Machine-tool shops that run their own feed axes lose production when a drive motor fails, and they pay for the repair themselves. They need an AC servo motor with a built-in encoder that turns a ballscrew or belt pulley smoothly, holds position at standstill and survives coolant splash. It hangs by its flange, shaft level, in air up to 40 °C. The mounting bolts enter from the motor's side.

Their fitters must be able to change the encoder with the motor still on the machine. Bearings and seals must be catalogue sizes. The servo drive, its cables and the machine's mounting face already exist.

The maker is a mid-sized motor builder with machining, winding, painting and assembly. Regular suppliers offer castings, forgings, extrusions, pressings, mouldings, sheet metal, electronics, heat treatment and plating.

| Need | Target or limit |
|---|---|
| Torque | 12 N m at stall, 36 N m peak |
| Speed, output | 3,000 rpm, 3,100 W |
| Supply | 400 V from the drive |
| Shaft load | 900 N across at mid-extension, 300 N inward |
| Bearing life | 15,000 h at 1,500 rpm mean, under that load |
| Mounting | FF165: 142 mm square flange, 130 mm pilot, four 12 mm holes |
| Shaft end | 24 j6 × 50 mm, key 8 × 7 × 40, M8 centre thread |
| Room behind the face | 280 mm long, 160 mm wide, 190 mm high with connectors |
| Mass | 18 kg |
| Protection | IP65, plugs fitted |
| Feedback | 4,096 counts a turn, index and commutation tracks, RS-422, 5 V |
| Cable plugs | M36 × 1.5 power, M26 × 1.5 signal with 17 poles |
| Volume | 1,500 a year |
| Works cost | €700 |

The designer's answer:

**Torque inside 280 mm**

The stall torque sets the size, because it must be held without any air moved by the motor. I choose a permanent-magnet rotor inside a wound stator. With a 74 mm stator bore and a 112 mm stack, 12 N m is a shear of 12 / (2π × 0.037² × 0.112) = 12.5 kPa at the bore, modest enough for a motor that cools itself.

Ferrite magnets are cheaper, but their remanence of about 0.4 T caps the gap field at half of what I need. The stack would grow to at least 224 mm. Bearings, end turns and encoder take another 138 mm, so the motor would be 362 mm long. I use sintered neodymium arcs, 3 mm thick. They put about 0.8 T over a pole face of 32 × 108 mm, or 2.7 mWb.

Six poles suit the diameter. With four, the iron behind the slots would have to grow from 8.5 to about 12.8 mm, eating 4.3 mm of a slot 13.7 mm deep. Eighteen slots take nine coils of 33 turns, three to a phase, so 99 turns. At 1,000 rpm that gives 4.44 × 50 × 99 × 0.0027 × √3, about 100 V between lines. The hot motor should make about 1.54 N m an ampere: 7.8 A at stall and, as the iron saturates, about 25 A at peak. Peak torque at full speed asks an estimated 375 V of the 400 available.

Smooth feed needs low cogging. Eighteen slots repeat every 20°, so I split the magnets into four rows, each turned 5° from the next. Skewed magnets would do the same, but the cost aim favours 24 identical plain arcs. Two rotor laminations, each used both ways up on one key, give all four angles. At 3,000 rpm an 18 g magnet pulls outward with 0.018 × 0.0345 × 314² = 61 N. Glue and a 0.25 mm glass bandage hold it: the bandage alone would see 61 / (31 × 27) × 36 / 0.25 = 10.5 MPa, and glass banding bears hundreds. 0.75 mm of air remains to the stator.

**Getting 110 W out**

The hot winding, at an estimated 0.6 Ω a phase, loses about 3 × 7.8² × 0.6 = 110 W at stall. A fan would be one more thing for the owner to repair, so the frame sheds the heat through fins. With flange and rear end there is roughly 0.2 m² of surface. At 10 W/m²K that is 55 K above the air, which leaves 60 K inside for a class F winding, or 45 K before its 140 °C thermistors trip.

A cast frame drawn along its axis would need about 1° of draft on each fin side. Over 171 mm a 2.8 mm fin would become 8.8 mm thick at a pitch of 10.5 mm, and the groove would nearly close. An extrusion in 6063-T6 needs no draft, just sawing, boring, milling and drilling. At the corners, pockets of 14 mm radius and 56 mm length let the mounting bolts in.

The stator needs a good heat path and must not turn. A shrink fit 0.1 mm tight, aluminium on steel, lets go after 0.1 / (122 × 11.4 × 10⁻⁶) = 72 K, so at about 92 °C. I therefore keep two tight lands only to centre the stack, and fill the 92 mm between them with heat-conducting epoxy, cured at 150 °C. Peak torque asks just 0.02 MPa of it.

The mass limit settles aluminium for the end pieces too. Frame and ends weigh an estimated 4.6 kg; in iron they would add nearly 8 kg. Front flange, rear housing and lid are gravity die castings in A356. From solid, the rear housing alone would start as a 3.5 kg block and go mostly to swarf, which the cost aim will not bear. The castings have drafted hollows and are machined at joints, edges, seats and holes.

**The shaft and its bearings**

The bearings stand 162.5 mm apart, and the load acts 45.5 mm in front of the first. That one carries 900 × 208 / 162.5 = 1,152 N. A 6205, rated at 14 kN, lasts (14,000 / 1,152)³ million turns, about 20,000 h at 1,500 rpm. The 300 N inward and the rotor's weight raise the equivalent load to about 1,210 N, so I count on 17,000 h. A 6305 would last longer, but its 62 mm outside would push the retainer screws, now on a 63 mm circle, outward into a bigger hub. Bending in the 24.5 mm undercut of the seat is about 27 MPa, and peak torque adds 13 MPa of shear in the 24 mm end. Taken four times for the notches, they make √(108² + 3 × 52²) = 141 MPa, under half of the 300 MPa or more that 42CrMo4 bears in rotating bending.

The frame grows more than the shaft: 162.5 × 11.4 × 10⁻⁶ × 70 = 0.13 mm for a 70 K rise. So the front bearing locates the shaft, clamped by a steel retainer with four M5 screws, and the rear 6204 slides against a wave washer.

**Keeping coolant out**

Flange, rear housing and lid have the same spigot joint, so one O-ring, 124 × 2, serves all three and is squeezed by a quarter. The joint screws stand outside the O-rings. The retainer screws pass through the flange, so they get sealing rings. Under each connector lies a smaller O-ring of the same 2 mm cord, 30 × 2 for power and 22 × 2 for signal; a flat gasket would have to be cut from sheet. The recess is as wide as the ring, and its 1.6 mm depth squeezes the cord by 0.4 / 2 = 20%.

At the shaft a 32 × 47 × 7 lip seal faces outward and runs at 5.0 m/s. It runs on a hardened stainless sleeve, not on the shaft, so a worn track costs the owner a ring. The sleeve's 41 mm disc throws off splash ahead of the lip.

**An encoder that can be changed**

A code disc fixed straight to the motor shaft would be shorter, but its scanning gap would follow the rear end's growth, and changing it would mean aligning glass on site. I give the encoder a body with two 6801 bearings, so it comes off as a unit. An M3 screw, sunk in its shaft, clamps it to the motor's, and a 0.3 mm spring frame stops its body from turning while yielding along the axis. The disc and the board's socket are bought; body and shaft are plain turned pieces.

The shaft stands out of the encoder's cap with a 9 mm hexagon. Direct current through two phases holds the rotor on a pole, and a spanner turns the encoder to its zero while the screw is tightened.

All this must come out within the 280 mm. An M5 screw through the whole shaft would draw out to about 300 mm behind the face; the M3 × 20 comes out at 236 + 23 = 259 mm. The motor's shaft reaches back to within 1 mm of the encoder's body, which keeps the encoder to 37 mm over its own shaft. It clears the housing's rim at 241 + 37 = 278 mm and leaves sideways. One 2.5 mm key fits this screw and those of the spring frame. The screw's socket lies 23 mm deep, out of reach of the key's short arm, and the usual long arm of about 56 mm would need 236 + 56 = 292 mm to go in. Cut to 40 mm, it needs 276 mm.

**Leads and order of building**

Three phase leads and a pair from the winding's thermistors pass through grommets in the bearing wall. Fourteen wires run from a keyed plug on the encoder board. The earth lead has its own screw. Contacts are pressed into the connectors from inside while the rear is open.

The wound stator goes into the hot frame from behind. The rotor, already carrying front bearing, flange and seal, enters from the front in a guiding fixture. Rear housing, connectors, encoder and lid follow. Two of the lid's own screws press it off again through jacking threads.

**Check against the brief**

- Stall torque and 3,100 W: to be tested. 10 N m at 3,000 rpm is 3,140 W, but the heat balance is an estimate for evenly spread copper loss. Held still, one phase can carry 11 A and lose 73 W, twice its share; at speed, iron loss comes on top. Both must be worked out before release.
- Peak torque, speed and 400 V supply: to be tested; the voltage margin is about 25 V.
- Smooth turning and holding position: to be tested; the 5° steps are aimed at the cogging. There is no brake, so it holds only while the drive is on.
- Shaft loads: met, 141 MPa at the notches against 300 MPa; 300 N inward puts just 7 MPa on the circlip's groove and 5 MPa in each of the retainer's four M5 screws.
- Bearing life: met by calculation, about 17,000 h with both loads. A steady 3,000 rpm halves it.
- Mounting and shaft end: met as drawn, with a 142 mm flange, 130 mm pilot and four 12 mm holes on 165 mm; shaft 24 j6 × 50 mm, key 8 × 7 × 40, M8 thread.
- Room: met; 250 mm long, 142.5 mm wide over the rating plate, 170 mm high.
- Mass: met by estimate, 16 kg.
- IP65: to be tested. The seal lip needs its grease when the outside is dry.
- Feedback and plugs: met for the plugs and the disc's 4,096 counts; index, commutation and RS-422 signals are to be tested, because the board's chips are not yet chosen.
- Encoder change on the machine: met by calculation, with 2 mm to spare in the 280 mm, if the key's long arm is cut to 40 mm. The zero must be set afterwards with a current source.
- Catalogue bearings and seals: met for the bearings, the lip seal and all the O-rings, those under the connectors included.
- Volume: to be tested; the processes suit 1,500 a year, but shop hours are not worked out.
- Cost: not costed, so €700 isn't shown; parts and shop hours must be priced first. Extrusion, gravity castings, plain magnets and one O-ring size for the three spigot joints serve it.

Three trade-offs fall on the repairer. The seal's sleeve is bonded and must be warmed to come off, the magnets' pull means the rotor needs a guide whenever it is drawn, and the stator is bonded into its frame, so a burnt winding is replaced with the frame. It can be rewound there only if the old wire comes out without a burn-off oven, whose usual 350 °C or so would char the epoxy and soften the aluminium; that is still to be tried. Whether the shops accept stator and frame as one spare must be asked of them, and stays open. The rotor's pull can also trap fingers between flange and frame, so the maker must supply repairers with a fixture that guides the shaft and moves it by a screw; the force it has to hold must be measured.

The model that follows doesn't have this fixture, and the motor can't be released without it.

design.py (build123d, millimetres) builds the pieces and their assembly, and ends with product, the parts list, where each made piece names the folder of its shop programs. Its other words: bodies: what moves as one, the first standing still; joins: how the copies of a body hold; joints: a tree, each at 0 in the pose drawn; flexible: thin and springy; cables: drawn only; order: each copy with the way it comes from, and how far; show: about six seconds of the product at work; stands: false if it is held, hung or bolted down; mounted: what a wall, door or bench holds; part_of: the larger machine; in_place: wound, tied or threaded where it sits; carries: the load of its use; yearly: how many are made in a year; spec: the ratings, loads, sizes and flows of such a product; drives: what moves each axis; tools: tool points with their payload. Part 1 of 2:

FILE: design.py
"""Brushless AC servo motor with encoder: 142 mm flange, 6 poles, 12 N m at stall, 3000 rpm.

Round pieces are built about their own z axis. In the product the shaft points along +x and the mounting face is x = 0.
"""

import math

from build123d import *


# ---- Frame
SIDE = 142
HALF = SIDE / 2  # also the height of the axis
FLANGE_T, HOUSING_L, REAR_L, LID_T = 16, 171, 54, 9
FLANGE_CORNER_R = 8
CORNER_CUT, OCTAGON_R = 26, 3  # the eight-sided outline of rear housing and lid
CHAMFER = 0.5  # lead-ins and broken edges
REAR_X = -FLANGE_T - HOUSING_L
LID_X = REAR_X - REAR_L

# ---- Mounting face: IEC 60072 FF165
PILOT_D, PILOT_H = 130, 3.4
BOLT_CIRCLE, BOLT_HOLE = 165, 12
DISH_RIM_D, DISH_FLOOR_D, DISH_DEPTH, DISH_R = 121, 114, 3.6, 3
PAD_D, PAD_DEPTH = 82, 3

# ---- Screws. Holes by thread: pitch, clearance hole, counterbore
PITCH = {2.5: 0.45, 3: 0.5, 4: 0.7, 5: 0.8, 6: 1, 8: 1.25}
CLEAR = {2.5: 2.9, 3: 3.4, 4: 4.5, 5: 5.5, 6: 6.6}
SINK = {3: 6, 4: 8, 5: 11, 6: 12}
FRAME_SCREW_NEAR, FRAME_SCREW_FAR = 37.5, 62.5
SIDE_SCREWS = [(a * FRAME_SCREW_FAR, b * FRAME_SCREW_NEAR) for a, b in ((1, 1), (-1, 1), (-1, -1), (1, -1))]
FRAME_SCREWS = SIDE_SCREWS + [(y, x) for x, y in SIDE_SCREWS]
FRAME_THREAD = 15
FLANGE_SCREW_SEAT = 8
REAR_SCREW_SEAT = 7
RETAINER_CIRCLE, RETAINER_SCREW_SEAT = 63, 7
LID_CIRCLE, LID_SCREW_SEAT, LID_THREAD = 148, 4.5, 9
DOWEL_D, DOWEL_L, DOWEL_R = 3, 10, 67.2  # clocks each end shield
FRONT_DOWEL, REAR_DOWEL = (0, DOWEL_R), (0, -DOWEL_R)
DOWEL_PLAY = 0.2

# ---- The three spigot joints, each with an O-ring 124 x 2 squeezed by a quarter
SOCKET_D, SOCKET_L = 127, 7.5
SPIGOT_D, SPIGOT_L, SPIGOT_BORE = SOCKET_D - 0.1, 6.5, 118
RING_D, RING_CORD = 124, 2
GROOVE_FROM, GROOVE_W = 1.5, 2.8
CAST_DRAFT, CAST_R = 5, 3  # of the hollows in the castings

# ---- Housing profile
TUBE_D = 138
STRIP_W = 29
FIN_T, FIN_R, ROOT_R = 2.8, 1.1, 2
SIDE_FINS = (21, 31.5)
EDGE_FIN, EDGE_FIN_T = 41.5, 3.6
OVER_SCREW = 68  # floor of the groove that runs over a frame screw
CORNER_FIN, CORNER_FIN_TIP, CORNER_ROOT = 11, 82, 70  # one fin on the diagonal, and one to each side
RELIEF_D, RELIEF_L = 28, 56  # room for the mounting bolts
HOUSING_BORE = 119  # as extruded

# ---- Stator
STATOR_D, STATOR_BORE = 122, 74
# A bonded shrink fit: two lands centre the stack, and heat-conducting class H epoxy fills the seat between them. It is cured at 150 C,
# so the housing shrinks on to the glue line and presses it at every running temperature: 3 MPa at 110 C, against 0.02 of shear at peak torque.
STATOR_SEAT_D, GLUE_SEAT_D, SEAT_LAND = STATOR_D - 0.1, STATOR_D + 0.1, 10
SHEET, SHEETS, PUNCH_R = 0.5, 224, 0.3
STACK = SHEET * SHEETS
STACK_FRONT = -48
STACK_REAR, STACK_MID = STACK_FRONT - STACK, STACK_FRONT - STACK / 2
SLOTS, FIRST_SLOT = 18, 30
SLOT_PITCH = 360 / SLOTS
TOOTH_W, SLOT_MOUTH, SLOT_NECK, SLOT_FLOOR, SLOT_R = 6.2, 2.5, 38.8, 52.5, 2
LINER_T, LINER_L, LINER_EDGE = 0.35, STACK + 6, SLOT_NECK + 0.3  # liners, wedges and separators are of one laminate
WEDGE_LEG, WEDGE_R = 4.5, 0.5  # the wedge's legs lap the liner's by 4
COIL_SPAN, COIL_STRAIGHT, COIL_R = 3 * SLOT_PITCH, STACK + 8, 2.8
COILS = SLOTS // 2
# An end turn leaves its slot outward, crosses over, and comes back inside its neighbour.
# Its 50 mm2 of copper fill 46% of the bundle in the slot, and 57% where the end turn is thinnest.
# Rows: angle, radius, height, lean, radial depth, width
END_TURN = [(0, 49.5, 3.6, 4, 11, 12.9), (2, 51.9, 7.2, 21, 7.3, 14), (6.5, 52.2, 12.2, 49, 6.8, 14.4), (13.5, 52, 14.5, 85, 7.4, 13.6),
            (22.5, 52.2, 14.5, 83, 7, 14.2), (30, 48, 15, 90, 11.1, 13), (39, 43.9, 14.9, 100, 7.2, 13.4), (45, 44, 14.6, 99, 7.3, 13.5),
            (53, 43.9, 12.7, 126, 7.1, 13.8), (57.5, 43.8, 7.2, 156, 7, 13.9), (60, 45.1, 2.8, 176, 9.7, 11.3)]
CROWN = END_TURN[len(END_TURN) // 2]
APEX_R, APEX_H = CROWN[1], CROWN[2] + CROWN[5] / 2
HEAD_X = STACK_MID - COIL_STRAIGHT / 2  # where the rear end turns begin
APEX_X = HEAD_X - APEX_H
CROSSING = SLOT_PITCH / 2  # here two phases lie one over the other, with a separator between them and the lacing round both
SEPARATOR_ARC, SEPARATOR_FROM, SEPARATOR_TO = 23, 8.3, 21
LACE_W, LACE_T, LACE_TOP = 1.5, 0.4, 21.1
LACE_UNDER = ((40.3, 2.6), (55.7, 4.7))  # radius and height of the hitch's corners under the inner and the outer coil
LEAD_D, SENSOR_LEAD_D = 2.4, 1.2
PTC_D, PTC_L, PTC_FROM, PTC_R, PTC_TURN = 3, 10, 5, 43.8, 58  # a sleeved bead, buried along the wires of a rear end turn
PHASES = 3

# ---- Rotor
CORE_D, CORE_SEAT_D = 66, 32
CORE_BORE = CORE_SEAT_D - 0.05  # pressed on, so that reversing finds no backlash
POLES, MAGNET_ROWS, MAGNET_ARC, MAGNET_T = 6, 4, 50, 3
ROW_L, ROW_STAGGER = STACK / MAGNET_ROWS, SLOT_PITCH / MAGNET_ROWS
MAGNET_L = ROW_L - 1  # the gaps take a core that is a sheet too short
POLE_RIB_W, POLE_RIB_H = 5.4, 1  # ribs between the poles set each magnet's place
ROTOR_D = CORE_D + 2 * MAGNET_T
GLUE = 0.03
BANDAGE_T = 0.25
CORE_WINDOW_D, CORE_WINDOW_CIRCLE = 7, 49
CORE_KEY = (10, 8, 100)  # DIN 6885 A; it clocks the four rows
CORE_KEY_DEPTH, CORE_KEY_ROOM = 5, 3.3
PLATE_T = 4
PLATE_BORE = CORE_SEAT_D - 0.06  # shrink fit, tight up to 180 C
PLATE_RIM_D, PLATE_RIM_BORE, PLATE_RIM_L, PLATE_LAND = 70.2, 63, 7.5, 2.5
BAND_T = 0.8
BAND_BORE = PLATE_RIM_D + 2 * (BANDAGE_T + GLUE)

# ---- Bearings 6205, 6204 and 6801: bore, outside, width, outside of the inner ring
FRONT_BEARING, REAR_BEARING, ENCODER_BEARING = (25, 52, 15, 33.6), (20, 47, 14, 28.6), (12, 21, 5, 14.9)
FRONT_BEARING_X, REAR_BEARING_X = -13, -176  # their front faces
# The rated 900 N put 1150 N on the 6205: 20,000 h at a feed axis's mean speed of 1500 rpm. A larger one would not pass the retainer's screws.
FRONT_SHOULDER_X = FRONT_BEARING_X - FRONT_BEARING[2]
SEAL_BORE, SEAL_D, SEAL_W, SEAL_SUNK, SEAL_STOP_D = 32, 47, 7, 0.3, 43
SEAL_X = -PAD_DEPTH - SEAL_SUNK
# Circlip DIN 471 for 25: groove, its width, thickness, back, lug, the lug's width, gap, plier hole
BEARING_CLIP = dict(groove=23.9, slot=1.3, t=1.2, back=3, lug=4.4, wide=4, gap=4.2, hole=2)
WAVE_D, WAVE_BORE, WAVE_T, WAVE_H = 46.6, 39.2, 0.6, 2.2
RETAINER_D, RETAINER_BORE, RETAINER_T, RETAINER_RECESS = 74, 44, 7, 1
RETAINER_GAP = 0.3  # the retainer bears on the outer ring, never on the hub
SEALING_RING = (9, 5.2, 1)  # DIN 7603 A, under each retainer screw
FLANGE_HUB_D, FLANGE_HUB_X = 73, FRONT_SHOULDER_X + RETAINER_RECESS + RETAINER_GAP
RIB_X, WEB_X, RIBS, RIB_T = -18, -9.5, 8, 5
POCKET_INNER_D, POCKET_OUTER_D = 80, 113
# The flinger's hub is the shaft's shoulder: a pulley drawn on with 15 kN bears through it, the circlip and the inner ring, at 130 MPa.
FLINGER_D, FLINGER_T, FLINGER_HUB_D, FLINGER_HUB_L = 41, 1.6, 30, 0.8
FLINGER_L, FLINGER_NOSE_D, FLINGER_R = -FRONT_BEARING_X - BEARING_CLIP["t"], 29.2, 0.5  # its sleeve carries the seal's lip
FLINGER_LEAD_IN = 20  # the sleeve enters against the lip, and this cone opens it without turning it over

# ---- Shaft: end 24 j6 x 50, key DIN 6885 A, centre hole DIN 332 D M8
SHAFT_D, SHAFT_OUT = 24, 50
JOURNAL_X = -1  # the step up to the journal lies inside the flinger
KEY, KEY_DEPTH, KEY_TO_END = (8, 7, 40), 4, 5
KEY_TIGHT = 0.03  # keyways P9
END_THREAD, END_SINK = 20, 12
JOURNAL_OVER = 0.01  # k5
SHOULDER_D, COLLAR_D, COLLAR_L, REAR_SHOULDER_D, TAIL_D = 31, 38, 4, 26, 18
COLLAR_X = STACK_FRONT + PLATE_T
CORE_SEAT_END = STACK_REAR - PLATE_T - 2  # the rear plate goes up to the core, whatever that one's length
TAIL_X, TAIL_BORE, TAIL_BORE_L, TAIL_THREAD = -202, 9, 4, 8  # takes the encoder
UNDERCUT_W, UNDERCUT = 2, 0.25  # run-out for the grinding wheel

# ---- Rear housing, measured rearward from its joint face
WALL_FROM, WALL_TO = 5, 10
REAR_HUB_D, REAR_HUB_END = 59, REAR_X - REAR_BEARING_X
REAR_SEAT_D, REAR_SEAT_END = REAR_BEARING[1] + 0.02, REAR_HUB_END + REAR_BEARING[2] + WAVE_H
SHAFT_HOLE = 24
ROOM_D, ROOM_DRAFT = 124, 2
POST_D, POST_TOP, POST_R, POST_THREAD = 10, 15.7, 36, 6.5
EARTH_R, EARTH_ANGLE = 45, 75
LEAD_ANGLES, PTC_ANGLE, LEAD_HOLE = (60, 20, -20), 140, 8  # behind the coils, seen from the shaft end
GROMMET_D, GROMMET_BORE, GROMMET_LIP, GROMMET_WEB = 12, 5, 1.8, 1.5
GROMMET_SEAT_D, GROMMET_SEAT = GROMMET_D + 2, WALL_FROM + 1  # the wall is spot-faced from both sides to the grommet's web
LID_WALL = 4.5

# ---- Connectors: place across the top, base, screw pitch, thread, collar, nose
CONNECTOR_BACK = 24
POWER = dict(across=22, base=44, screws=36, thread=36, collar=32, nose=26, hole=25, o_ring=30, pin=2.5, tail=-14, rings=((0, 1), (8.5, 6)))
SIGNAL = dict(across=-27, base=36, screws=29, thread=26, collar=23.5, nose=19, hole=18, o_ring=22, pin=1, tail=-6, rings=((6.2, 11), (3.2, 5), (0, 1)))
BASE_T, BASE_R, BARREL_TOP, COLLAR_TOP, NOSE_TOP = 3, 3.5, 17.5, 21, 28
FOOT_W, FOOT_H = 1.5, 2  # the barrel flares into its base
PIN_TIP, PIN_TAIL, INSERT_FACE = 24.5, -9, 14  # the power insert's tail shrouds the crimps: 7.7 from a phase to the casting
CONTACT_GRIP = 0.06  # the contacts sit tight in their cavities
RECESS_DEPTH = 1.6  # each base sits on metal and squeezes its O-ring by a fifth
CONNECTOR_THREAD = 6

# ---- Encoder, measured rearward from its nose
COUPLING_T, COUPLING_SIDE, COUPLING_LEG, COUPLING_TAB = 0.3, 50, 4, 8
ENCODER_X = REAR_X - POST_TOP - COUPLING_T
ENCODER_D, ENCODER_L, ENCODER_NOSE_D, ENCODER_NOSE_L = 60, 19, 38, 2
ENCODER_LIP_D, ENCODER_LIP, ENCODER_ROOM_D, ENCODER_FLOOR = 18, 1.5, 46, 12
ENCODER_SEAT_D = ENCODER_BEARING[1] + GLUE  # both rings are bonded under a light preload
ENCODER_SCREW_R, ENCODER_THREAD = 15, 6.5
ENCODER_COLLAR_D, DISC_HUB_D, DISC_HUB_FROM = 14.5, 22, 13
ENCODER_SPIGOT_L, DISC_SEAT_END, ENCODER_SHAFT_END = 3, 18, 33
CENTRE_SEAT = 9  # the centre screw's head lies inside the shaft: screw and encoder come out within 280 of the mounting face
STUB_D, STUB_FLATS, STUB_FLATS_L = 10, 9, 5.5  # the shaft stands out of the cap with a hexagon, by which the zero is set
DISC_D, DISC_BORE, DISC_T, DISC_AT, TRACK_R = 42, 12, 1, 15.5, 17
BOARD_T, BOARD_HOLE, BOARD_CIRCLE, BOARD_THREAD = 1.6, 11, 53, 7.5
BOARD_DOWEL_D, BOARD_DOWEL_L, BOARD_DOWEL_DEPTH, BOARD_DOWEL_HOLE = 2, 6, 4.5, 2.1  # two dowels put the scanning chip over its track
CAP_WALL, CAP_R, CAP_DOME_D, CAP_H, CAP_SKIRT, CAP_DRAFT, CAP_PLAY = 1.6, 0.6, 46, 6.6, 4, 2, 0.6
CAP_COLLAR_D = 13.2  # stands on the board, and with the stub makes a gap seal against dust
HEADER, HEADER_AT, HEADER_PITCH, PLUG_H = (16, 5, 6), 13.5, 2, 3
HEADER_PIN, HEADER_PIN_L, PLUG_CAVITY, PLUG_CONTACT_L = 0.5, 5, 1.2, 7

# ---- Labels
LABEL_D, LABEL_T, LABEL_X = 37, 0.2, -37
RATING_PLATE = (70, 24, 0.5)


def polar(radius, angle):
    return radius * math.cos(math.radians(angle)), radius * math.sin(math.radians(angle))


def circle_of(diameter, count, start=0):
    return [polar(diameter / 2, start + 360 * i / count) for i in range(count)]


def slope(length, angle):
    return length * math.tan(math.radians(angle))


BOLTS = circle_of(BOLT_CIRCLE, 4, 45)
RETAINER_SCREWS = circle_of(RETAINER_CIRCLE, 4)
LID_SCREWS = circle_of(LID_CIRCLE, 4, 45)
JACKING_THREADS = [(side * FRAME_SCREW_NEAR, side * FRAME_SCREW_FAR) for side in (1, -1)]  # two of the lid's own screws press it off its O-ring here
POSTS = circle_of(2 * POST_R, 2)
EARTH_POST = polar(EARTH_R, EARTH_ANGLE)
LEAD_HOLES = [polar(APEX_R, 180 - angle) for angle in (*LEAD_ANGLES, PTC_ANGLE)]
ENCODER_SCREWS = circle_of(2 * ENCODER_SCREW_R, 2, 90)
BOARD_SCREWS = circle_of(BOARD_CIRCLE, 3, 30)
BOARD_DOWELS = circle_of(BOARD_CIRCLE, 2, 60)
HEADER_PINS = [(HEADER_PITCH * column, HEADER_PITCH * row) for column in range(-3, 4) for row in (0.5, -0.5)]


def section(points, rounded=(), radius=0):
    """Half section of a round piece from (radius, z) points; the corners in rounded get the radius."""
    with BuildSketch(Plane.XZ) as half:
        with BuildLine():
            Polyline(*points, close=True)
        make_face()
        if rounded:
            fillet([v for v in half.vertices() if any(math.dist((v.X, v.Y), p) < 1e-6 for p in rounded)], radius)
    return half.sketch


def turned(points):
    with BuildPart() as body:
        revolve(section(points), Axis.Z)
    return body.part


def drill_depth(d, thread):
    return thread + 2 * PITCH[d]


def tapped_hole(d, thread):
    """A blind metric thread down from z = 0, with its core hole and the drill's point."""
    core, deep = (d - PITCH[d]) / 2, drill_depth(d, thread)
    return turned([(0, 0), (d / 2, 0), (d / 2, -thread), (core, -thread), (core, -deep), (0, -deep - slope(core, 20))])


def sunk_hole(d, seat, length):
    """Counterbore and clearance hole for a cap screw, down from z = 0."""
    return turned([(0, 0), (SINK[d] / 2, 0), (SINK[d] / 2, -seat), (CLEAR[d] / 2, -seat), (CLEAR[d] / 2, -length), (0, -length)])


def flat_hole(d, deep):
    return turned([(0, 0), (d / 2, 0), (d / 2, -deep), (0, -deep)])


def spigot(face, groove=True):
    """Outside of a spigot that stands down from the joint face, from its root to its end."""
    r, end, top = SPIGOT_D / 2, face - SPIGOT_L, face - GROOVE_FROM
    notch = [(r, top), (RING_D / 2, top), (RING_D / 2, top - GROOVE_W), (r, top - GROOVE_W)] if groove else []
    return [(r, face), *notch, (r, end + CHAMFER), (r - CHAMFER, end)]


def socket(face):
    """The bore that takes a spigot, down from the joint face, with a lead-in for the O-ring."""
    r = SOCKET_D / 2
    return [(r + slope(1, 30), face), (r, face - 1), (r, face - SOCKET_L)]


def octagon():
    with BuildSketch() as outline:
        Rectangle(SIDE, SIDE)
        chamfer(outline.vertices(), CORNER_CUT)
        fillet(outline.vertices(), OCTAGON_R)
    return outline.sketch


def flange_outline():
    with BuildSketch() as outline:
        RectangleRounded(SIDE, SIDE, FLANGE_CORNER_R)
    return outline.sketch


# ======== Frame

PILOT = [(DISH_RIM_D / 2, PILOT_H), (PILOT_D / 2 - CHAMFER, PILOT_H), (PILOT_D / 2, PILOT_H - CHAMFER), (PILOT_D / 2, 0)]
DISH = [(DISH_RIM_D / 2, PILOT_H), (DISH_FLOOR_D / 2, -DISH_DEPTH), (PAD_D / 2, -DISH_DEPTH), (PAD_D / 2, -PAD_DEPTH)]
SEAL_SEAT = [(SEAL_D / 2 + slope(1, 20), -PAD_DEPTH), (SEAL_D / 2, -PAD_DEPTH - 1), (SEAL_D / 2, SEAL_X - SEAL_W), (SEAL_STOP_D / 2, SEAL_X - SEAL_W)]
FRONT_SEAT = [(SEAL_STOP_D / 2, FRONT_BEARING_X), (FRONT_BEARING[1] / 2, FRONT_BEARING_X), (FRONT_BEARING[1] / 2, FLANGE_HUB_X + CHAMFER), (FRONT_BEARING[1] / 2 + CHAMFER, FLANGE_HUB_X)]
FLANGE_SPIGOT_END = -FLANGE_T - SPIGOT_L
FLANGE_HOLLOW = [(FLANGE_HUB_D / 2, FLANGE_HUB_X), (FLANGE_HUB_D / 2 + slope(RIB_X - FLANGE_HUB_X, CAST_DRAFT), RIB_X),
                 (SPIGOT_BORE / 2 - slope(RIB_X - FLANGE_SPIGOT_END, CAST_DRAFT), RIB_X), (SPIGOT_BORE / 2, FLANGE_SPIGOT_END)]


def flange_pocket():
    """One of the cast pockets between the ribs."""
    with BuildPart() as pocket:
        with BuildSketch(Plane.XY.offset(RIB_X)) as sector:
            Circle(POCKET_OUTER_D / 2)
            Circle(POCKET_INNER_D / 2, mode=Mode.SUBTRACT)
            root = RIB_T / 2 / math.sin(math.pi / RIBS)
            with Locations((root, 0)):
                Polygon((0, 0), polar(SIDE, -180 / RIBS), polar(SIDE, 180 / RIBS), align=None, mode=Mode.INTERSECT)
            fillet(sector.vertices(), CAST_R + 2)
        extrude(amount=WEB_X - RIB_X, taper=CAST_DRAFT)
        fillet(pocket.faces().sort_by(Axis.Z)[-1].edges(), CAST_R)
    return pocket.part


def make_front_flange():
    with BuildPart() as flange:
        extrude(flange_outline(), -FLANGE_T)
        chamfer(flange.edges().group_by(Axis.Z)[0] + flange.edges().group_by(Axis.Z)[-1], CHAMFER)
        revolve(section([(0, PILOT_H), *PILOT[1:], (0, 0)]), Axis.Z)
        revolve(section([(0, -FLANGE_T), *spigot(-FLANGE_T), *FLANGE_HOLLOW[::-1], (0, FLANGE_HUB_X)], FLANGE_HOLLOW[1:3], 1.2), Axis.Z)
        revolve(section([(0, PILOT_H), *DISH, *SEAL_SEAT, *FRONT_SEAT, (0, FLANGE_HUB_X)], DISH[1:2], DISH_R), Axis.Z, mode=Mode.SUBTRACT)
        with PolarLocations(0, RIBS, 180 / RIBS):
            add(flange_pocket(), mode=Mode.SUBTRACT)
        with Locations(*BOLTS):
            Hole(BOLT_HOLE / 2)
        with Locations(*FRAME_SCREWS):
            add(sunk_hole(6, FLANGE_SCREW_SEAT, FLANGE_T), mode=Mode.SUBTRACT)
        with Locations(*[(x, y, -PAD_DEPTH) for x, y in RETAINER_SCREWS]):
            add(sunk_hole(5, RETAINER_SCREW_SEAT, -FLANGE_HUB_X), mode=Mode.SUBTRACT)
        with Locations(Pos(*FRONT_DOWEL, -FLANGE_T) * Rot(180, 0, 0)):
            add(flat_hole(DOWEL_D + DOWEL_PLAY, DOWEL_L / 2), mode=Mode.SUBTRACT)
    return flange.part


def housing_corners():
    """The extrusion's outline as (x, y, radius): one eighth, from a plain strip to the diagonal, mirrored and turned round."""
    root = lambda y: math.sqrt((TUBE_D / 2) ** 2 - y**2)
    diagonal = lambda out, aside: ((out + aside) / math.sqrt(2), (out - aside) / math.sqrt(2))
    (first, second), half = SIDE_FINS, FIN_T / 2
    edge, last = EDGE_FIN - EDGE_FIN_T / 2, EDGE_FIN + EDGE_FIN_T / 2
    eighth = []
    for a, b, floor, r in ((STRIP_W / 2, first - half, root, ROOT_R), (first + half, second - half, root, ROOT_R), (second + half, edge, lambda y: OVER_SCREW, FIN_R)):
        eighth += [(HALF, a, FIN_R), (floor(a), a, r), (floor(b), b, r), (HALF, b, FIN_R)]
    eighth += [(HALF, last, FIN_R), (last + (CORNER_FIN + half) * math.sqrt(2), last, ROOT_R)]
    for out, aside, r in ((CORNER_FIN_TIP, CORNER_FIN + half, FIN_R), (CORNER_FIN_TIP, CORNER_FIN - half, FIN_R), (CORNER_ROOT, CORNER_FIN - half, ROOT_R), (CORNER_ROOT, half, ROOT_R), (CORNER_FIN_TIP, half, FIN_R)):
        eighth.append((*diagonal(out, aside), r))
    quarter = eighth + [(y, x, r) for x, y, r in eighth[::-1]]
    return [(c * x - s * y, s * x + c * y, r) for c, s in ((1, 0), (0, 1), (-1, 0), (0, -1)) for x, y, r in quarter]


def housing_profile():
    corners = housing_corners()
    with BuildSketch() as profile:
        Polygon(*[c[:2] for c in corners], align=None)
        for radius in (ROOT_R, FIN_R):
            fillet([v for v in profile.vertices() if any(r == radius and math.dist((v.X, v.Y), (x, y)) < 1e-6 for x, y, r in corners)], radius)
        Circle(HOUSING_BORE / 2, mode=Mode.SUBTRACT)
    return profile.sketch


STATOR_SHOULDER = STACK_FRONT + FLANGE_T
# From the rear face: the stator goes in from that end.
STATOR_SEAT = [*socket(0), (STATOR_SEAT_D / 2 + CHAMFER, -SOCKET_L), (STATOR_SEAT_D / 2, -SOCKET_L - 2 * CHAMFER),
               (STATOR_SEAT_D / 2, -HOUSING_L - STATOR_SHOULDER), (HOUSING_BORE / 2, -HOUSING_L - STATOR_SHOULDER)]
GLUE_FROM, GLUE_TO = STATOR_SHOULDER - STACK + SEAT_LAND, STATOR_SHOULDER - SEAT_LAND
GLUE_SEAT = [(STATOR_SEAT_D / 2, GLUE_FROM), (GLUE_SEAT_D / 2, GLUE_FROM + CHAMFER), (GLUE_SEAT_D / 2, GLUE_TO - CHAMFER), (STATOR_SEAT_D / 2, GLUE_TO)]
DOWEL_DEPTH = DOWEL_L - 4


def make_housing():
    rear = Pos(0, 0, -HOUSING_L) * Rot(0, 180, 0)
    with BuildPart() as housing:
        extrude(housing_profile(), -HOUSING_L)
        revolve(section([(0, 0), *socket(0), (0, -SOCKET_L)]), Axis.Z, mode=Mode.SUBTRACT)
        with Locations(rear):
            add(turned([(0, 0), *STATOR_SEAT, (0, STATOR_SEAT[-1][1])]), mode=Mode.SUBTRACT)
        revolve(section([(0, GLUE_FROM), *GLUE_SEAT, (0, GLUE_TO)]), Axis.Z, mode=Mode.SUBTRACT)
        with BuildSketch():
            with Locations(*BOLTS):
                Circle(RELIEF_D / 2)
        extrude(amount=-RELIEF_L, mode=Mode.SUBTRACT)
        with Locations(*[Pos(p) for p in FRAME_SCREWS], *[rear * Pos(p) for p in SIDE_SCREWS]):
            add(tapped_hole(6, FRAME_THREAD), mode=Mode.SUBTRACT)
        with Locations(Pos(FRONT_DOWEL), rear * Pos(REAR_DOWEL)):
            add(flat_hole(DOWEL_D, DOWEL_DEPTH), mode=Mode.SUBTRACT)
    return housing.part


WINDING_ROOM = [(SPIGOT_BORE / 2, -SPIGOT_L), (SPIGOT_BORE / 2 - slope(WALL_FROM + SPIGOT_L, CAST_DRAFT), WALL_FROM),
                (REAR_HUB_D / 2 + slope(WALL_FROM - REAR_HUB_END, CAST_DRAFT), WALL_FROM), (REAR_HUB_D / 2, REAR_HUB_END)]
REAR_SEAT = [(REAR_SEAT_D / 2 + CHAMFER, REAR_HUB_END), (REAR_SEAT_D / 2, REAR_HUB_END + CHAMFER), (REAR_SEAT_D / 2, REAR_SEAT_END), (SHAFT_HOLE / 2, REAR_SEAT_END)]
ROOM_FLOOR = (ROOM_D / 2 - slope(REAR_L - WALL_TO, ROOM_DRAFT), WALL_TO)


def post(top):
    """A cast boss on the bearing wall, with its fillet."""
    foot = (POST_D / 2 + slope(POST_TOP - WALL_TO, CAST_DRAFT), WALL_TO)
    head = (POST_D / 2 + slope(POST_TOP - top, CAST_DRAFT), top)
    with BuildPart() as boss:
        revolve(section([(0, top), head, foot, (foot[0] + 2, WALL_TO), (foot[0] + 2, WALL_TO - 1), (0, WALL_TO - 1)], [foot], 1.5), Axis.Z)
    return boss.part


def connector_screws(kind):
    return circle_of(kind["screws"] * math.sqrt(2), 4, 45)


def connector_seat(kind):
    """The place of a connector on the rear housing, in that piece's coordinates."""
    return Pos(-kind["across"], HALF, CONNECTOR_BACK) * Rot(-90, 0, 0)


def connector_hole_depth(kind):
    return math.ceil(HALF - math.sqrt((ROOM_FLOOR[0] - CAST_R) ** 2 - (abs(kind["across"]) + kind["hole"] / 2) ** 2))


def make_rear_housing():
    with BuildPart() as rear:
        extrude(octagon(), REAR_L)
        chamfer(rear.edges().group_by(Axis.Z)[0] + rear.edges().group_by(Axis.Z)[-1], CHAMFER)
        revolve(section([(0, 0), *spigot(0), (0, -SPIGOT_L)]), Axis.Z)
        revolve(section([(0, -SPIGOT_L), *WINDING_ROOM[:2], (0, WALL_FROM)], WINDING_ROOM[1:2], CAST_R), Axis.Z, mode=Mode.SUBTRACT)
        revolve(section([(0, WALL_TO), (APEX_R, WALL_TO), (APEX_R, WALL_FROM), *WINDING_ROOM[2:], (0, REAR_HUB_END)], WINDING_ROOM[2:3], CAST_R), Axis.Z)
        revolve(section([(0, REAR_HUB_END), *REAR_SEAT, (SHAFT_HOLE / 2, WALL_TO), ROOM_FLOOR, (ROOM_D / 2, REAR_L), (0, REAR_L)], [ROOM_FLOOR], CAST_R), Axis.Z, mode=Mode.SUBTRACT)
        revolve(section([(0, REAR_L), *socket(REAR_L), (0, REAR_L - SOCKET_L)]), Axis.Z, mode=Mode.SUBTRACT)
        with Locations(*POSTS, EARTH_POST):
            add(post(POST_TOP))
        with Locations(*[(x, y, POST_TOP) for x, y in POSTS]):
            add(tapped_hole(3, POST_THREAD), mode=Mode.SUBTRACT)
        with Locations((*EARTH_POST, POST_TOP)):
            Hole(4 / 2, POST_TOP - WALL_FROM)
        with Locations(*[(x, y, WALL_TO) for x, y in LEAD_HOLES]):
            CounterBoreHole(LEAD_HOLE / 2, GROMMET_SEAT_D / 2, WALL_TO - GROMMET_SEAT - GROMMET_WEB, WALL_TO - WALL_FROM)
        with Locations(*[(x, y, GROMMET_SEAT) for x, y in LEAD_HOLES]):
            add(flat_hole(GROMMET_SEAT_D, GROMMET_SEAT - WALL_FROM), mode=Mode.SUBTRACT)
        with Locations(*[(x, y, REAR_L) for x, y in SIDE_SCREWS]):
            add(sunk_hole(6, REAR_SCREW_SEAT, REAR_L), mode=Mode.SUBTRACT)
        with Locations(*[(x, y, REAR_L) for x, y in LID_SCREWS]):
            add(tapped_hole(4, LID_THREAD), mode=Mode.SUBTRACT)
        with Locations(Pos(REAR_DOWEL) * Rot(180, 0, 0)):
            add(flat_hole(DOWEL_D + DOWEL_PLAY, DOWEL_L / 2), mode=Mode.SUBTRACT)
        for kind in (POWER, SIGNAL):
            with Locations(connector_seat(kind)):
                CounterBoreHole(kind["hole"] / 2, kind["o_ring"] / 2 + RING_CORD, RECESS_DEPTH, connector_hole_depth(kind))
                with Locations(*connector_screws(kind)):
                    add(tapped_hole(3, CONNECTOR_THREAD), mode=Mode.SUBTRACT)
    return rear.part


LID_HOLLOW = [(SPIGOT_BORE / 2, -SPIGOT_L), (SPIGOT_BORE / 2 - slope(SPIGOT_L + LID_T - LID_WALL, CAST_DRAFT), LID_T - LID_WALL)]
LID_CHAMFER = 1


def make_lid():
    with BuildPart() as lid:
        extrude(octagon(), LID_T)
        chamfer(lid.edges().group_by(Axis.Z)[-1], LID_CHAMFER)
        chamfer(lid.edges().group_by(Axis.Z)[0], CHAMFER)
        revolve(section([(0, 0), *spigot(0), (0, -SPIGOT_L)]), Axis.Z)
        revolve(section([(0, -SPIGOT_L), *LID_HOLLOW, (0, LID_T - LID_WALL)], LID_HOLLOW[1:], CAST_R), Axis.Z, mode=Mode.SUBTRACT)
        with Locations(*[(x, y, LID_T) for x, y in LID_SCREWS]):
            add(sunk_hole(4, LID_SCREW_SEAT, LID_T), mode=Mode.SUBTRACT)
        with Locations(*[(x, y, LID_T) for x, y in JACKING_THREADS]):
            CounterBoreHole(4 / 2, SINK[4] / 2, LID_SCREW_SEAT, LID_T)  # M4
    return lid.part


def ring(outer, bore, length, edge=CHAMFER):
    """Half section of a plain ring with broken edges."""
    a, b = bore / 2, outer / 2
    return [(a + edge, 0), (b - edge, 0), (b, edge), (b, length - edge), (b - edge, length), (a + edge, length), (a, length - edge), (a, edge)]


RETAINER_SEAT_D = FRONT_BEARING[1] + 0.1
RETAINER_SEAT = [(RETAINER_SEAT_D / 2 + 0.3, RETAINER_T), (RETAINER_SEAT_D / 2, RETAINER_T - 0.3), (RETAINER_SEAT_D / 2, RETAINER_T - RETAINER_RECESS), (RETAINER_BORE / 2, RETAINER_T - RETAINER_RECESS)]


def make_bearing_retainer():
    with BuildPart() as retainer:
        with BuildSketch():
            Circle(RETAINER_D / 2)
            Circle(RETAINER_BORE / 2, mode=Mode.SUBTRACT)
        extrude(amount=RETAINER_T)
        chamfer(retainer.edges().filter_by(GeomType.CIRCLE).group_by(SortBy.RADIUS)[-1], CHAMFER)
        revolve(section([(RETAINER_BORE / 2, RETAINER_T), *RETAINER_SEAT]), Axis.Z, mode=Mode.SUBTRACT)
        with Locations(*RETAINER_SCREWS):
            Hole(5 / 2)  # M5
    return retainer.part


# ======== Stator


def slot_half(radius, inset=0):
    """Half the width of a slot between parallel teeth."""
    return slope(radius, SLOT_PITCH / 2) - (TOOTH_W / 2 + inset) / math.cos(math.radians(SLOT_PITCH / 2))


def slot_corners(start, inset=0):
    end = SLOT_FLOOR - inset
    return [(start, -slot_half(start, inset)), (end, -slot_half(end, inset)), (end, slot_half(end, inset)), (start, slot_half(start, inset))]


def slot_face(start, inset=0):
    with BuildSketch() as slot:
        Polygon(*slot_corners(start, inset), align=None)
        fillet(slot.vertices().group_by(Axis.X)[-1], SLOT_R - inset)
    return slot.sketch


def make_stator_lamination():
    with BuildPart() as lamination:
        with BuildSketch():
            Circle(STATOR_D / 2)
            Circle(STATOR_BORE / 2, mode=Mode.SUBTRACT)
            with PolarLocations(0, SLOTS):
                add(slot_face(SLOT_NECK), mode=Mode.SUBTRACT)
                Rectangle(SLOT_NECK, SLOT_MOUTH, align=(Align.MIN, Align.CENTER), mode=Mode.SUBTRACT)
        extrude(amount=SHEET)
    return lamination.part


def make_slot_liner():
    with BuildPart() as liner:
        with BuildSketch():
            add(slot_face(LINER_EDGE))
            add(slot_face(SLOT_NECK, LINER_T), mode=Mode.SUBTRACT)
        extrude(amount=LINER_L / 2, both=True)
    return liner.part


def wedge_face(back, inset, radius):
    with BuildSketch() as face:
        Polygon(*slot_corners(back, inset), align=None)
        fillet(face.vertices().group_by(Axis.X)[0], radius)
    return face.sketch


def wedge_profile():
    """A U that lies on the tooth tips, with its legs inside the liner."""
    with BuildSketch() as profile:
        add(wedge_face(SLOT_NECK, LINER_T, WEDGE_R + LINER_T))
        add(wedge_face(SLOT_NECK + LINER_T, 2 * LINER_T, WEDGE_R), mode=Mode.SUBTRACT)
        Rectangle(SLOT_NECK + WEDGE_LEG, SLOT_FLOOR, align=(Align.MIN, Align.CENTER), mode=Mode.INTERSECT)
    return profile.sketch


def make_slot_wedge():
    with BuildPart() as wedge:
        extrude(wedge_profile(), LINER_L / 2, both=True)
    return wedge.part


def bundle(corners, radius):
    """Cross-section of the wire bundle."""
    with BuildSketch() as wires:
        Polygon(*corners, align=None)
        fillet(wires.vertices(), radius)
    return wires.face()


def make_coil():
    """33 turns, drawn as their bundle: two sides in the slots and two end turns."""
    inset = LINER_T + GLUE
    neck, floor = slot_corners(SLOT_NECK + inset, inset + WEDGE_R), slot_corners(SLOT_NECK, inset)
    side = bundle([neck[0], *floor[1:3], neck[3]], SLOT_R - LINER_T)
    top = Pos(0, 0, COIL_STRAIGHT / 2)
    cuts = [top * side]
    for angle, radius, height, lean, depth, width in END_TURN:
        a, b = depth / 2, width / 2
        cuts.append(top * Rot(0, 0, angle) * Pos(radius, 0, height) * Rot(-lean, 0, 0) * bundle([(-a, -b), (a, -b), (a, b), (-a, b)], COIL_R))
    cuts.append(top * Rot(0, 0, COIL_SPAN) * Rot(-180, 0, 0) * side)
    with BuildPart() as coil:
        loft(cuts)
        mirror(about=Plane.XY)
        for angle in (0, COIL_SPAN):
            extrude(Rot(0, 0, angle) * side, COIL_STRAIGHT / 2, both=True)
    return coil.part


def make_sensor_coil():
    """The same coil, with its wires parted round a thermistor."""
    with BuildPart() as coil:
        add(make_coil())
        with Locations((*polar(PTC_R, PTC_TURN), -COIL_STRAIGHT / 2 - PTC_FROM)):
            add(flat_hole(PTC_D + 2 * GLUE, APEX_H), mode=Mode.SUBTRACT)
    return coil.part


def make_phase_separator():
    inner, outer, height = APEX_R - LINER_T / 2, APEX_R + LINER_T / 2, SEPARATOR_TO - SEPARATOR_FROM
    with BuildPart() as separator:
        revolve(section([(inner, 0), (outer, 0), (outer, height), (inner, height)]), Axis.Z, SEPARATOR_ARC)
    return separator.part


def make_lacing(top, radius):
    """One hitch of tape round the end turns."""
    with BuildPart() as hitch:
        with BuildSketch(Plane.XZ) as loop:
            Polygon(*LACE_UNDER, *[(r, top) for r, _ in LACE_UNDER[::-1]], align=None)
            fillet(loop.vertices().sort_by(Axis.Y)[:2], COIL_R)
            fillet(loop.vertices().group_by(Axis.Y)[-1], radius)
            opening = loop.face()
            offset(amount=LACE_T)
            add(opening, mode=Mode.SUBTRACT)
        extrude(amount=LACE_W / 2, both=True)
    return hitch.part


# ======== Rotor


FRONT_JOURNAL, REAR_JOURNAL = FRONT_BEARING[0] + JOURNAL_OVER, REAR_BEARING[0] + JOURNAL_OVER
REAR_JOURNAL_END = REAR_BEARING_X - REAR_BEARING[2]
# Steps from each end to the collar: diameter, where the step ends, chamfer at its start
FRONT_STEPS = [(SHAFT_D, JOURNAL_X, 1), (FRONT_JOURNAL, FRONT_SHOULDER_X, 0.3), (SHOULDER_D, COLLAR_X + COLLAR_L, CHAMFER), (COLLAR_D, COLLAR_X, CHAMFER)]
REAR_STEPS = [(TAIL_D, REAR_JOURNAL_END, CHAMFER), (REAR_JOURNAL, REAR_BEARING_X, CHAMFER), (REAR_SHOULDER_D, CORE_SEAT_END, CHAMFER), (CORE_SEAT_D, COLLAR_X, CHAMFER)]
# Grooves: root diameter, from, to
FRONT_GROOVES = [(BEARING_CLIP["groove"], FRONT_BEARING_X, FRONT_BEARING_X + BEARING_CLIP["slot"]), (FRONT_BEARING[0] - 2 * UNDERCUT, FRONT_SHOULDER_X, FRONT_SHOULDER_X + UNDERCUT_W)]
REAR_GROOVES = [(REAR_BEARING[0] - 2 * UNDERCUT, REAR_BEARING_X - UNDERCUT_W, REAR_BEARING_X), (CORE_SEAT_D - 2 * UNDERCUT, COLLAR_X - UNDERCUT_W, COLLAR_X)]
KEY_X = SHAFT_OUT - KEY_TO_END - KEY[2] / 2


def stepped(start, steps):
    """Outline of a stepped shaft from its end at start."""
    points = []
    for d, end, edge in steps:
        points += [(d / 2 - edge, start), (d / 2, start + math.copysign(edge, end - start)), (d / 2, end)]
        start = end
    return points


def groove(root, a, b):
    return section([(root / 2, a), (root / 2 + 2, a), (root / 2 + 2, b), (root / 2, b)])


def make_shaft():
    with BuildPart() as shaft:
        revolve(section([(0, SHAFT_OUT), *stepped(SHAFT_OUT, FRONT_STEPS), *stepped(TAIL_X, REAR_STEPS)[::-1], (0, TAIL_X)]), Axis.Z)
        for cut in FRONT_GROOVES + REAR_GROOVES:
            revolve(groove(*cut), Axis.Z, mode=Mode.SUBTRACT)
        for d, (width, _, length), depth, middle in ((SHAFT_D, KEY, KEY_DEPTH, KEY_X), (CORE_SEAT_D, CORE_KEY, CORE_KEY_DEPTH, STACK_MID)):
            with BuildSketch(Plane((0, d / 2 - depth, middle), x_dir=(0, 0, 1), z_dir=(0, 1, 0))):
                SlotOverall(length, width - KEY_TIGHT)
            extrude(amount=depth, mode=Mode.SUBTRACT)
        with Locations((0, 0, SHAFT_OUT)):
            add(tapped_hole(8, END_THREAD), mode=Mode.SUBTRACT)
            CounterSinkHole(1, END_SINK / 2, END_THREAD / 2, 60)
        with Locations(Pos(0, 0, TAIL_X) * Rot(180, 0, 0)):
            CounterSinkHole(TAIL_BORE / 2, TAIL_BORE / 2 + CHAMFER, TAIL_BORE_L, 90)
            add(tapped_hole(3, TAIL_BORE_L + TAIL_THREAD), mode=Mode.SUBTRACT)
    return shaft.part


FLINGER_BORE = FRONT_JOURNAL + 0.04  # bonded and sealed by retaining compound; warmed, it comes off for a change of seal
FLINGER_FRONT, FLINGER_BACK = FLINGER_L - FLINGER_HUB_L, FLINGER_L - FLINGER_HUB_L - FLINGER_T
FLINGER_SLEEVE = [(FLINGER_NOSE_D / 2, 0), (SEAL_BORE / 2, slope((SEAL_BORE - FLINGER_NOSE_D) / 2, 90 - FLINGER_LEAD_IN)), (SEAL_BORE / 2, FLINGER_BACK), (FLINGER_D / 2, FLINGER_BACK)]
FLINGER_HUB = [(FLINGER_HUB_D / 2 - 0.2, FLINGER_L), (FLINGER_HUB_D / 2, FLINGER_L - 0.2), (FLINGER_HUB_D / 2, FLINGER_FRONT), (FLINGER_D / 2 - 0.3, FLINGER_FRONT), (FLINGER_D / 2, FLINGER_FRONT - 0.3)]
FLINGER_INSIDE = [(FLINGER_BORE / 2 + 0.3, 0), (FLINGER_BORE / 2, 0.3), (FLINGER_BORE / 2, FLINGER_L)]


def make_flinger_ring():
    with BuildPart() as flinger:
        revolve(section(FLINGER_INSIDE + FLINGER_HUB + FLINGER_SLEEVE[::-1], [FLINGER_HUB[2], FLINGER_SLEEVE[2]], FLINGER_R), Axis.Z)
    return flinger.part


CORE_KEYWAY_W, CORE_KEYWAY_TOP = CORE_KEY[0] + 0.04, CORE_SEAT_D / 2 + CORE_KEY_ROOM
INNER_STAGGER, OUTER_STAGGER = 0.5 * ROW_STAGGER, 1.5 * ROW_STAGGER  # of the poles against the keyway, in the middle and the end rows


def rotor_lamination(stagger):
    with BuildPart() as lamination:
        with BuildSketch() as sheet:
            Circle(CORE_D / 2)
            with PolarLocations(0, POLES, stagger + 180 / POLES):
                Rectangle(CORE_D / 2 + POLE_RIB_H, POLE_RIB_W, align=(Align.MIN, Align.CENTER))
            fillet(sheet.vertices(), PUNCH_R)
            Circle(CORE_BORE / 2, mode=Mode.SUBTRACT)
            RectangleRounded(CORE_KEYWAY_W, CORE_KEYWAY_TOP, PUNCH_R, align=(Align.CENTER, Align.MIN), mode=Mode.SUBTRACT)
            with PolarLocations(CORE_WINDOW_CIRCLE / 2, POLES, stagger):
                Circle(CORE_WINDOW_D / 2, mode=Mode.SUBTRACT)
        extrude(amount=SHEET)
    return lamination.part


def make_rotor_lamination():
    return rotor_lamination(INNER_STAGGER)


def make_outer_rotor_lamination():
    return rotor_lamination(OUTER_STAGGER)


# The bandage runs over the land and down the ramp on to the rim, which holds the balancing putty.
PLATE_OUTSIDE = [(PLATE_RIM_D / 2 - CHAMFER, PLATE_RIM_L), (PLATE_RIM_D / 2, PLATE_RIM_L - CHAMFER), (PLATE_RIM_D / 2, PLATE_T), (ROTOR_D / 2, PLATE_LAND), (ROTOR_D / 2, 0)]
PLATE_INSIDE = [(PLATE_RIM_BORE / 2, PLATE_RIM_L), (PLATE_RIM_BORE / 2, PLATE_T), (PLATE_BORE / 2 + 0.3, PLATE_T), (PLATE_BORE / 2, PLATE_T - 0.3), (PLATE_BORE / 2, 0.3), (PLATE_BORE / 2 + 0.3, 0)]


def make_rotor_end_plate():
    with BuildPart() as plate:
        revolve(section(PLATE_INSIDE[::-1] + PLATE_OUTSIDE), Axis.Z)
    return plate.part


BAND_D, BAND_L = BAND_BORE + 2 * BAND_T, PLATE_RIM_L - PLATE_T - 0.2 + BAND_T
BAND_INSIDE = [(BAND_BORE / 2 + 0.3, BAND_L), (BAND_BORE / 2, BAND_L - 0.5), (BAND_BORE / 2, BAND_T), (PLATE_RIM_BORE / 2, BAND_T), (PLATE_RIM_BORE / 2, 0)]


def make_securing_ring():
    with BuildPart() as band:
        revolve(section([*BAND_INSIDE, (BAND_D / 2, 0), (BAND_D / 2, BAND_L)]), Axis.Z)
    return band.part


def make_magnet():
    with BuildPart() as magnet:
        inner, outer, half = CORE_D / 2 + GLUE, ROTOR_D / 2, MAGNET_L / 2
        revolve(section([(inner, -half), (outer, -half), (outer, half), (inner, half)]).rotate(Axis.Z, -MAGNET_ARC / 2), Axis.Z, MAGNET_ARC)
    return magnet.part


def make_bandage():
    end = [(r, STACK / 2 + z) for r, z in [(PLATE_RIM_D / 2, PLATE_RIM_L - 1), *PLATE_OUTSIDE[2:4]]]
    inside = end + [(r, -z) for r, z in end[::-1]]
    with BuildPart() as bandage:
        revolve(section(inside + [(r + BANDAGE_T, z) for r, z in inside[::-1]]), Axis.Z)
    return bandage.part


# ======== Encoder

ENCODER_BEARINGS_END = ENCODER_LIP + 2 * ENCODER_BEARING[2]
ENCODER_OUTSIDE = [(ENCODER_NOSE_D / 2, 0), (ENCODER_NOSE_D / 2, ENCODER_NOSE_L), (ENCODER_D / 2 - CHAMFER, ENCODER_NOSE_L), (ENCODER_D / 2, ENCODER_NOSE_L + CHAMFER),
                   (ENCODER_D / 2, ENCODER_L - 0.3), (ENCODER_D / 2 - 0.3, ENCODER_L)]
ENCODER_INSIDE = [(ENCODER_ROOM_D / 2, ENCODER_L), (ENCODER_ROOM_D / 2, ENCODER_FLOOR), (ENCODER_SEAT_D / 2 + CHAMFER, ENCODER_FLOOR), (ENCODER_SEAT_D / 2, ENCODER_FLOOR - CHAMFER),
                  (ENCODER_SEAT_D / 2, ENCODER_LIP), (ENCODER_LIP_D / 2, ENCODER_LIP), (ENCODER_LIP_D / 2, 0)]


def make_encoder_body():
    with BuildPart() as body:
        revolve(section(ENCODER_OUTSIDE + ENCODER_INSIDE), Axis.Z)
        with Locations(*[Pos(p) * Rot(180, 0, 0) for p in ENCODER_SCREWS]):
            add(tapped_hole(3, ENCODER_THREAD), mode=Mode.SUBTRACT)
        with Locations(*[(x, y, ENCODER_L) for x, y in BOARD_SCREWS]):
            add(tapped_hole(2.5, BOARD_THREAD), mode=Mode.SUBTRACT)
        with Locations(*[(x, y, ENCODER_L) for x, y in BOARD_DOWELS]):
            add(flat_hole(BOARD_DOWEL_D, BOARD_DOWEL_DEPTH), mode=Mode.SUBTRACT)
    return body.part


ENCODER_SHOULDER = ENCODER_X - TAIL_X
ENCODER_SHAFT_START = ENCODER_SHOULDER - ENCODER_SPIGOT_L
ENCODER_JOURNAL = ENCODER_BEARING[0] - GLUE
ENCODER_FRONT_STEPS = [(TAIL_BORE - 0.03, ENCODER_SHOULDER, CHAMFER), (ENCODER_JOURNAL, ENCODER_BEARINGS_END, 0.3), (ENCODER_COLLAR_D, DISC_HUB_FROM, 0.2), (DISC_HUB_D, DISC_AT, 0.3)]
ENCODER_REAR_STEPS = [(STUB_D, DISC_SEAT_END, 0.3), (DISC_BORE - 2 * GLUE, DISC_AT, 0.3)]
ENCODER_GROOVE = (ENCODER_BEARING[0] - 2 * UNDERCUT, ENCODER_BEARINGS_END - 1, ENCODER_BEARINGS_END)


def make_encoder_shaft():
    with BuildPart() as shaft:
        revolve(section([(0, ENCODER_SHAFT_START), *stepped(ENCODER_SHAFT_START, ENCODER_FRONT_STEPS), *stepped(ENCODER_SHAFT_END, ENCODER_REAR_STEPS)[::-1], (0, ENCODER_SHAFT_END)]), Axis.Z)
        revolve(groove(*ENCODER_GROOVE), Axis.Z, mode=Mode.SUBTRACT)
        with BuildSketch(Plane.XY.offset(ENCODER_SHAFT_END)):
            Circle(STUB_D)
            RegularPolygon(STUB_FLATS / 2, 6, major_radius=False, mode=Mode.SUBTRACT)
        extrude(amount=-STUB_FLATS_L, mode=Mode.SUBTRACT)
        with Locations((0, 0, ENCODER_SHAFT_END)):
            add(sunk_hole(3, ENCODER_SHAFT_END - CENTRE_SEAT, ENCODER_SHAFT_END - ENCODER_SHAFT_START), mode=Mode.SUBTRACT)
    return shaft.part

def make_encoder_coupling():
    """A flat spring frame: its ears are screwed to the rear housing, its inner tabs to the encoder."""
    window = COUPLING_SIDE - 2 * COUPLING_LEG
    with BuildPart() as coupling:
        with BuildSketch() as frame:
            Rectangle(COUPLING_SIDE, COUPLING_SIDE)
            Rectangle(2 * POST_R + COUPLING_TAB, COUPLING_TAB)
            Rectangle(window, window, mode=Mode.SUBTRACT)
            with PolarLocations(ENCODER_SCREW_R - COUPLING_TAB / 2, 2, 90):
                Rectangle(window / 2 - ENCODER_SCREW_R + COUPLING_TAB / 2, COUPLING_TAB, align=(Align.MIN, Align.CENTER))
            fillet(frame.vertices(), 2.5)
            with Locations(*POSTS, *ENCODER_SCREWS):
                Circle(CLEAR[3] / 2, mode=Mode.SUBTRACT)
        extrude(amount=COUPLING_T)
    return coupling.part


def make_encoder_board():
    with BuildPart() as board:
        with BuildSketch():
            Circle(ENCODER_D / 2)
            Circle(BOARD_HOLE / 2, mode=Mode.SUBTRACT)
            with Locations(*BOARD_SCREWS):
                Circle(2.7 / 2, mode=Mode.SUBTRACT)
            with Locations(*BOARD_DOWELS):
                Circle(BOARD_DOWEL_HOLE / 2, mode=Mode.SUBTRACT)
        extrude(amount=BOARD_T)
    return board.part


CAP_SKIRT_R = ENCODER_D / 2 + CAP_PLAY
CAP_INSIDE = [(CAP_SKIRT_R + slope(CAP_SKIRT, CAP_DRAFT), -CAP_SKIRT), (CAP_SKIRT_R, 0), (CAP_DOME_D / 2 - CAP_WALL, 0), (CAP_DOME_D / 2 - CAP_WALL - slope(CAP_H - CAP_WALL, CAP_DRAFT), CAP_H - CAP_WALL),
              (CAP_COLLAR_D / 2 + slope(CAP_H - CAP_WALL, CAP_DRAFT), CAP_H - CAP_WALL), (CAP_COLLAR_D / 2, 0)]
CAP_OUTSIDE = [(CAP_DOME_D / 2 - slope(CAP_H - CAP_WALL, CAP_DRAFT), CAP_H), (CAP_DOME_D / 2, CAP_WALL), (CAP_SKIRT_R + CAP_WALL, CAP_WALL), (CAP_SKIRT_R + CAP_WALL + slope(CAP_SKIRT + CAP_WALL, CAP_DRAFT), -CAP_SKIRT)]
CAP_WINDOW = (HEADER[0] + 1.5, HEADER[1] + 1.5)


def make_encoder_cap():
    with BuildPart() as cap:
        revolve(section([*CAP_INSIDE, (0, 0), (0, CAP_H), *CAP_OUTSIDE], CAP_INSIDE[1:-1] + CAP_OUTSIDE[:3], CAP_R), Axis.Z)
        Hole(BOARD_HOLE / 2)
        with Locations(*BOARD_SCREWS):
            Hole(CLEAR[2.5] / 2)
        with BuildSketch():
            with Locations((0, HEADER_AT)):
                RectangleRounded(*CAP_WINDOW, 1)
        extrude(amount=CAP_H, mode=Mode.SUBTRACT)
    return cap.part


def make_board_socket():
    """Keyed box header, 2 x 7 at 2 mm."""
    with BuildPart() as header:
        Box(*HEADER, align=(Align.CENTER, Align.CENTER, Align.MIN))
        with BuildSketch(Plane.XY.offset(1.5)):
            Rectangle(HEADER[0] - 1.4, HEADER[1] - 1.4)
            Rectangle(3, HEADER[1], align=(Align.CENTER, Align.MIN))
        extrude(amount=HEADER[2], mode=Mode.SUBTRACT)
        with Locations(*HEADER_PINS):
            Hole(HEADER_PIN / 2)
    return header.part


def make_board_plug():
    with BuildPart() as plug:
        Box(*HEADER[:2], PLUG_H, align=(Align.CENTER, Align.CENTER, Align.MIN))
        with BuildSketch():
            Rectangle(HEADER[0] - 1.4, HEADER[1] - 1.4)
            Rectangle(2.8, HEADER[1] / 2, align=(Align.CENTER, Align.MIN))
        extrude(amount=1.6 - HEADER[2])
        with Locations(*HEADER_PINS):
            Hole(PLUG_CAVITY / 2)
    return plug.part


# ======== Connectors and labels


def contact_places(kind):
    return [p for radius, count in kind["rings"] for p in circle_of(2 * radius, count)]


def connector_plate(kind, bore):
    with BuildSketch() as plate:
        RectangleRounded(kind["base"], kind["base"], BASE_R)
        Circle(bore / 2, mode=Mode.SUBTRACT)
        with Locations(*connector_screws(kind)):
            Circle(CLEAR[3] / 2, mode=Mode.SUBTRACT)
    return plate.sketch


def make_connector_base(kind):
    with BuildPart() as base:
        extrude(connector_plate(kind, kind["hole"] - 2), BASE_T)
        chamfer(base.faces().sort_by(Axis.Z)[-1].outer_wire().edges(), CHAMFER)
        a, b = kind["hole"] / 2 - 1, kind["hole"] / 2 - 0.1
        revolve(section([(a, 0), (b, 0), (b, -3.5), (b - CHAMFER, -4), (a, -4)]), Axis.Z)
    return base.part


def make_connector_shell(kind):
    """The barrel for the plug's coupling nut, with two coding lugs."""
    crest, bore = kind["thread"] / 2, kind["collar"] / 2
    turns = [p for i in range(8) for z in [BARREL_TOP - 0.6 - 1.5 * i] for p in ((crest, z), (crest, z - 0.3), (crest - 0.6, z - 0.9))]
    foot = [(crest - 0.6, BASE_T + FOOT_H), (crest + FOOT_W, BASE_T + CHAMFER), (crest + FOOT_W, BASE_T)]
    with BuildPart() as shell:
        revolve(section([(bore, BASE_T), (bore, BARREL_TOP), (crest - 0.6, BARREL_TOP), *turns, *foot]), Axis.Z)
        lug = section([(bore, BARREL_TOP), (bore, COLLAR_TOP), (crest - 0.6, COLLAR_TOP), (crest - 0.6, BARREL_TOP)])
        for start in (40, 200):
            revolve(lug.rotate(Axis.Z, start), Axis.Z, 35)
    return shell.part


def make_connector_insert(kind):
    tail, collar, nose = kind["hole"] / 2 - 1, kind["collar"] / 2, kind["nose"] / 2
    with BuildPart() as insert:
        revolve(section([(0, kind["tail"]), (tail, kind["tail"]), (tail, BASE_T), (collar, BASE_T), (collar, COLLAR_TOP - 1), (collar - 1, COLLAR_TOP), (nose, COLLAR_TOP),
                         (nose, NOSE_TOP - 0.4), (nose - 0.4, NOSE_TOP), (nose - 1.2, NOSE_TOP), (nose - 1.2, INSERT_FACE), (0, INSERT_FACE)]), Axis.Z)
        with BuildSketch(Plane.XY.offset(INSERT_FACE)):  # the key that lets the plug in one way only
            with Locations((0, 1 - nose)):
                Rectangle(2, 2)
        extrude(amount=NOSE_TOP - INSERT_FACE - 1)
        with Locations(*contact_places(kind)):
            Hole((kind["pin"] - CONTACT_GRIP) / 2)
    return insert.part


def make_contact(kind):
    r = kind["pin"] / 2
    with BuildPart() as contact:
        revolve(section([(0, PIN_TAIL), (r, PIN_TAIL), (r, PIN_TIP), (0, PIN_TIP)], [(r, PIN_TIP)], 0.8 * r), Axis.Z)
    return contact.part


def make_warning_label():
    with BuildPart() as label:
        with BuildSketch():
            Circle(LABEL_D / 2)
        extrude(amount=LABEL_T)
    return label.part


def make_rating_plate():
    with BuildPart() as plate:
        with BuildSketch():
            RectangleRounded(*RATING_PLATE[:2], 2)
        extrude(amount=RATING_PLATE[2])
    return plate.part


# ======== Standard parts

CAP_HEAD = {2.5: (4.5, 2), 3: (5.5, 2.5), 4: (7, 3), 5: (8.5, 4), 6: (10, 5)}  # ISO 4762: head, key
LUG_T, LUG_W, LUG_L, LUG_BARREL = 1.6, 8, 14, 4.2
LOCK_WASHER = (7.6, 4.1, 0.9)  # DIN 127 B, pressed flat
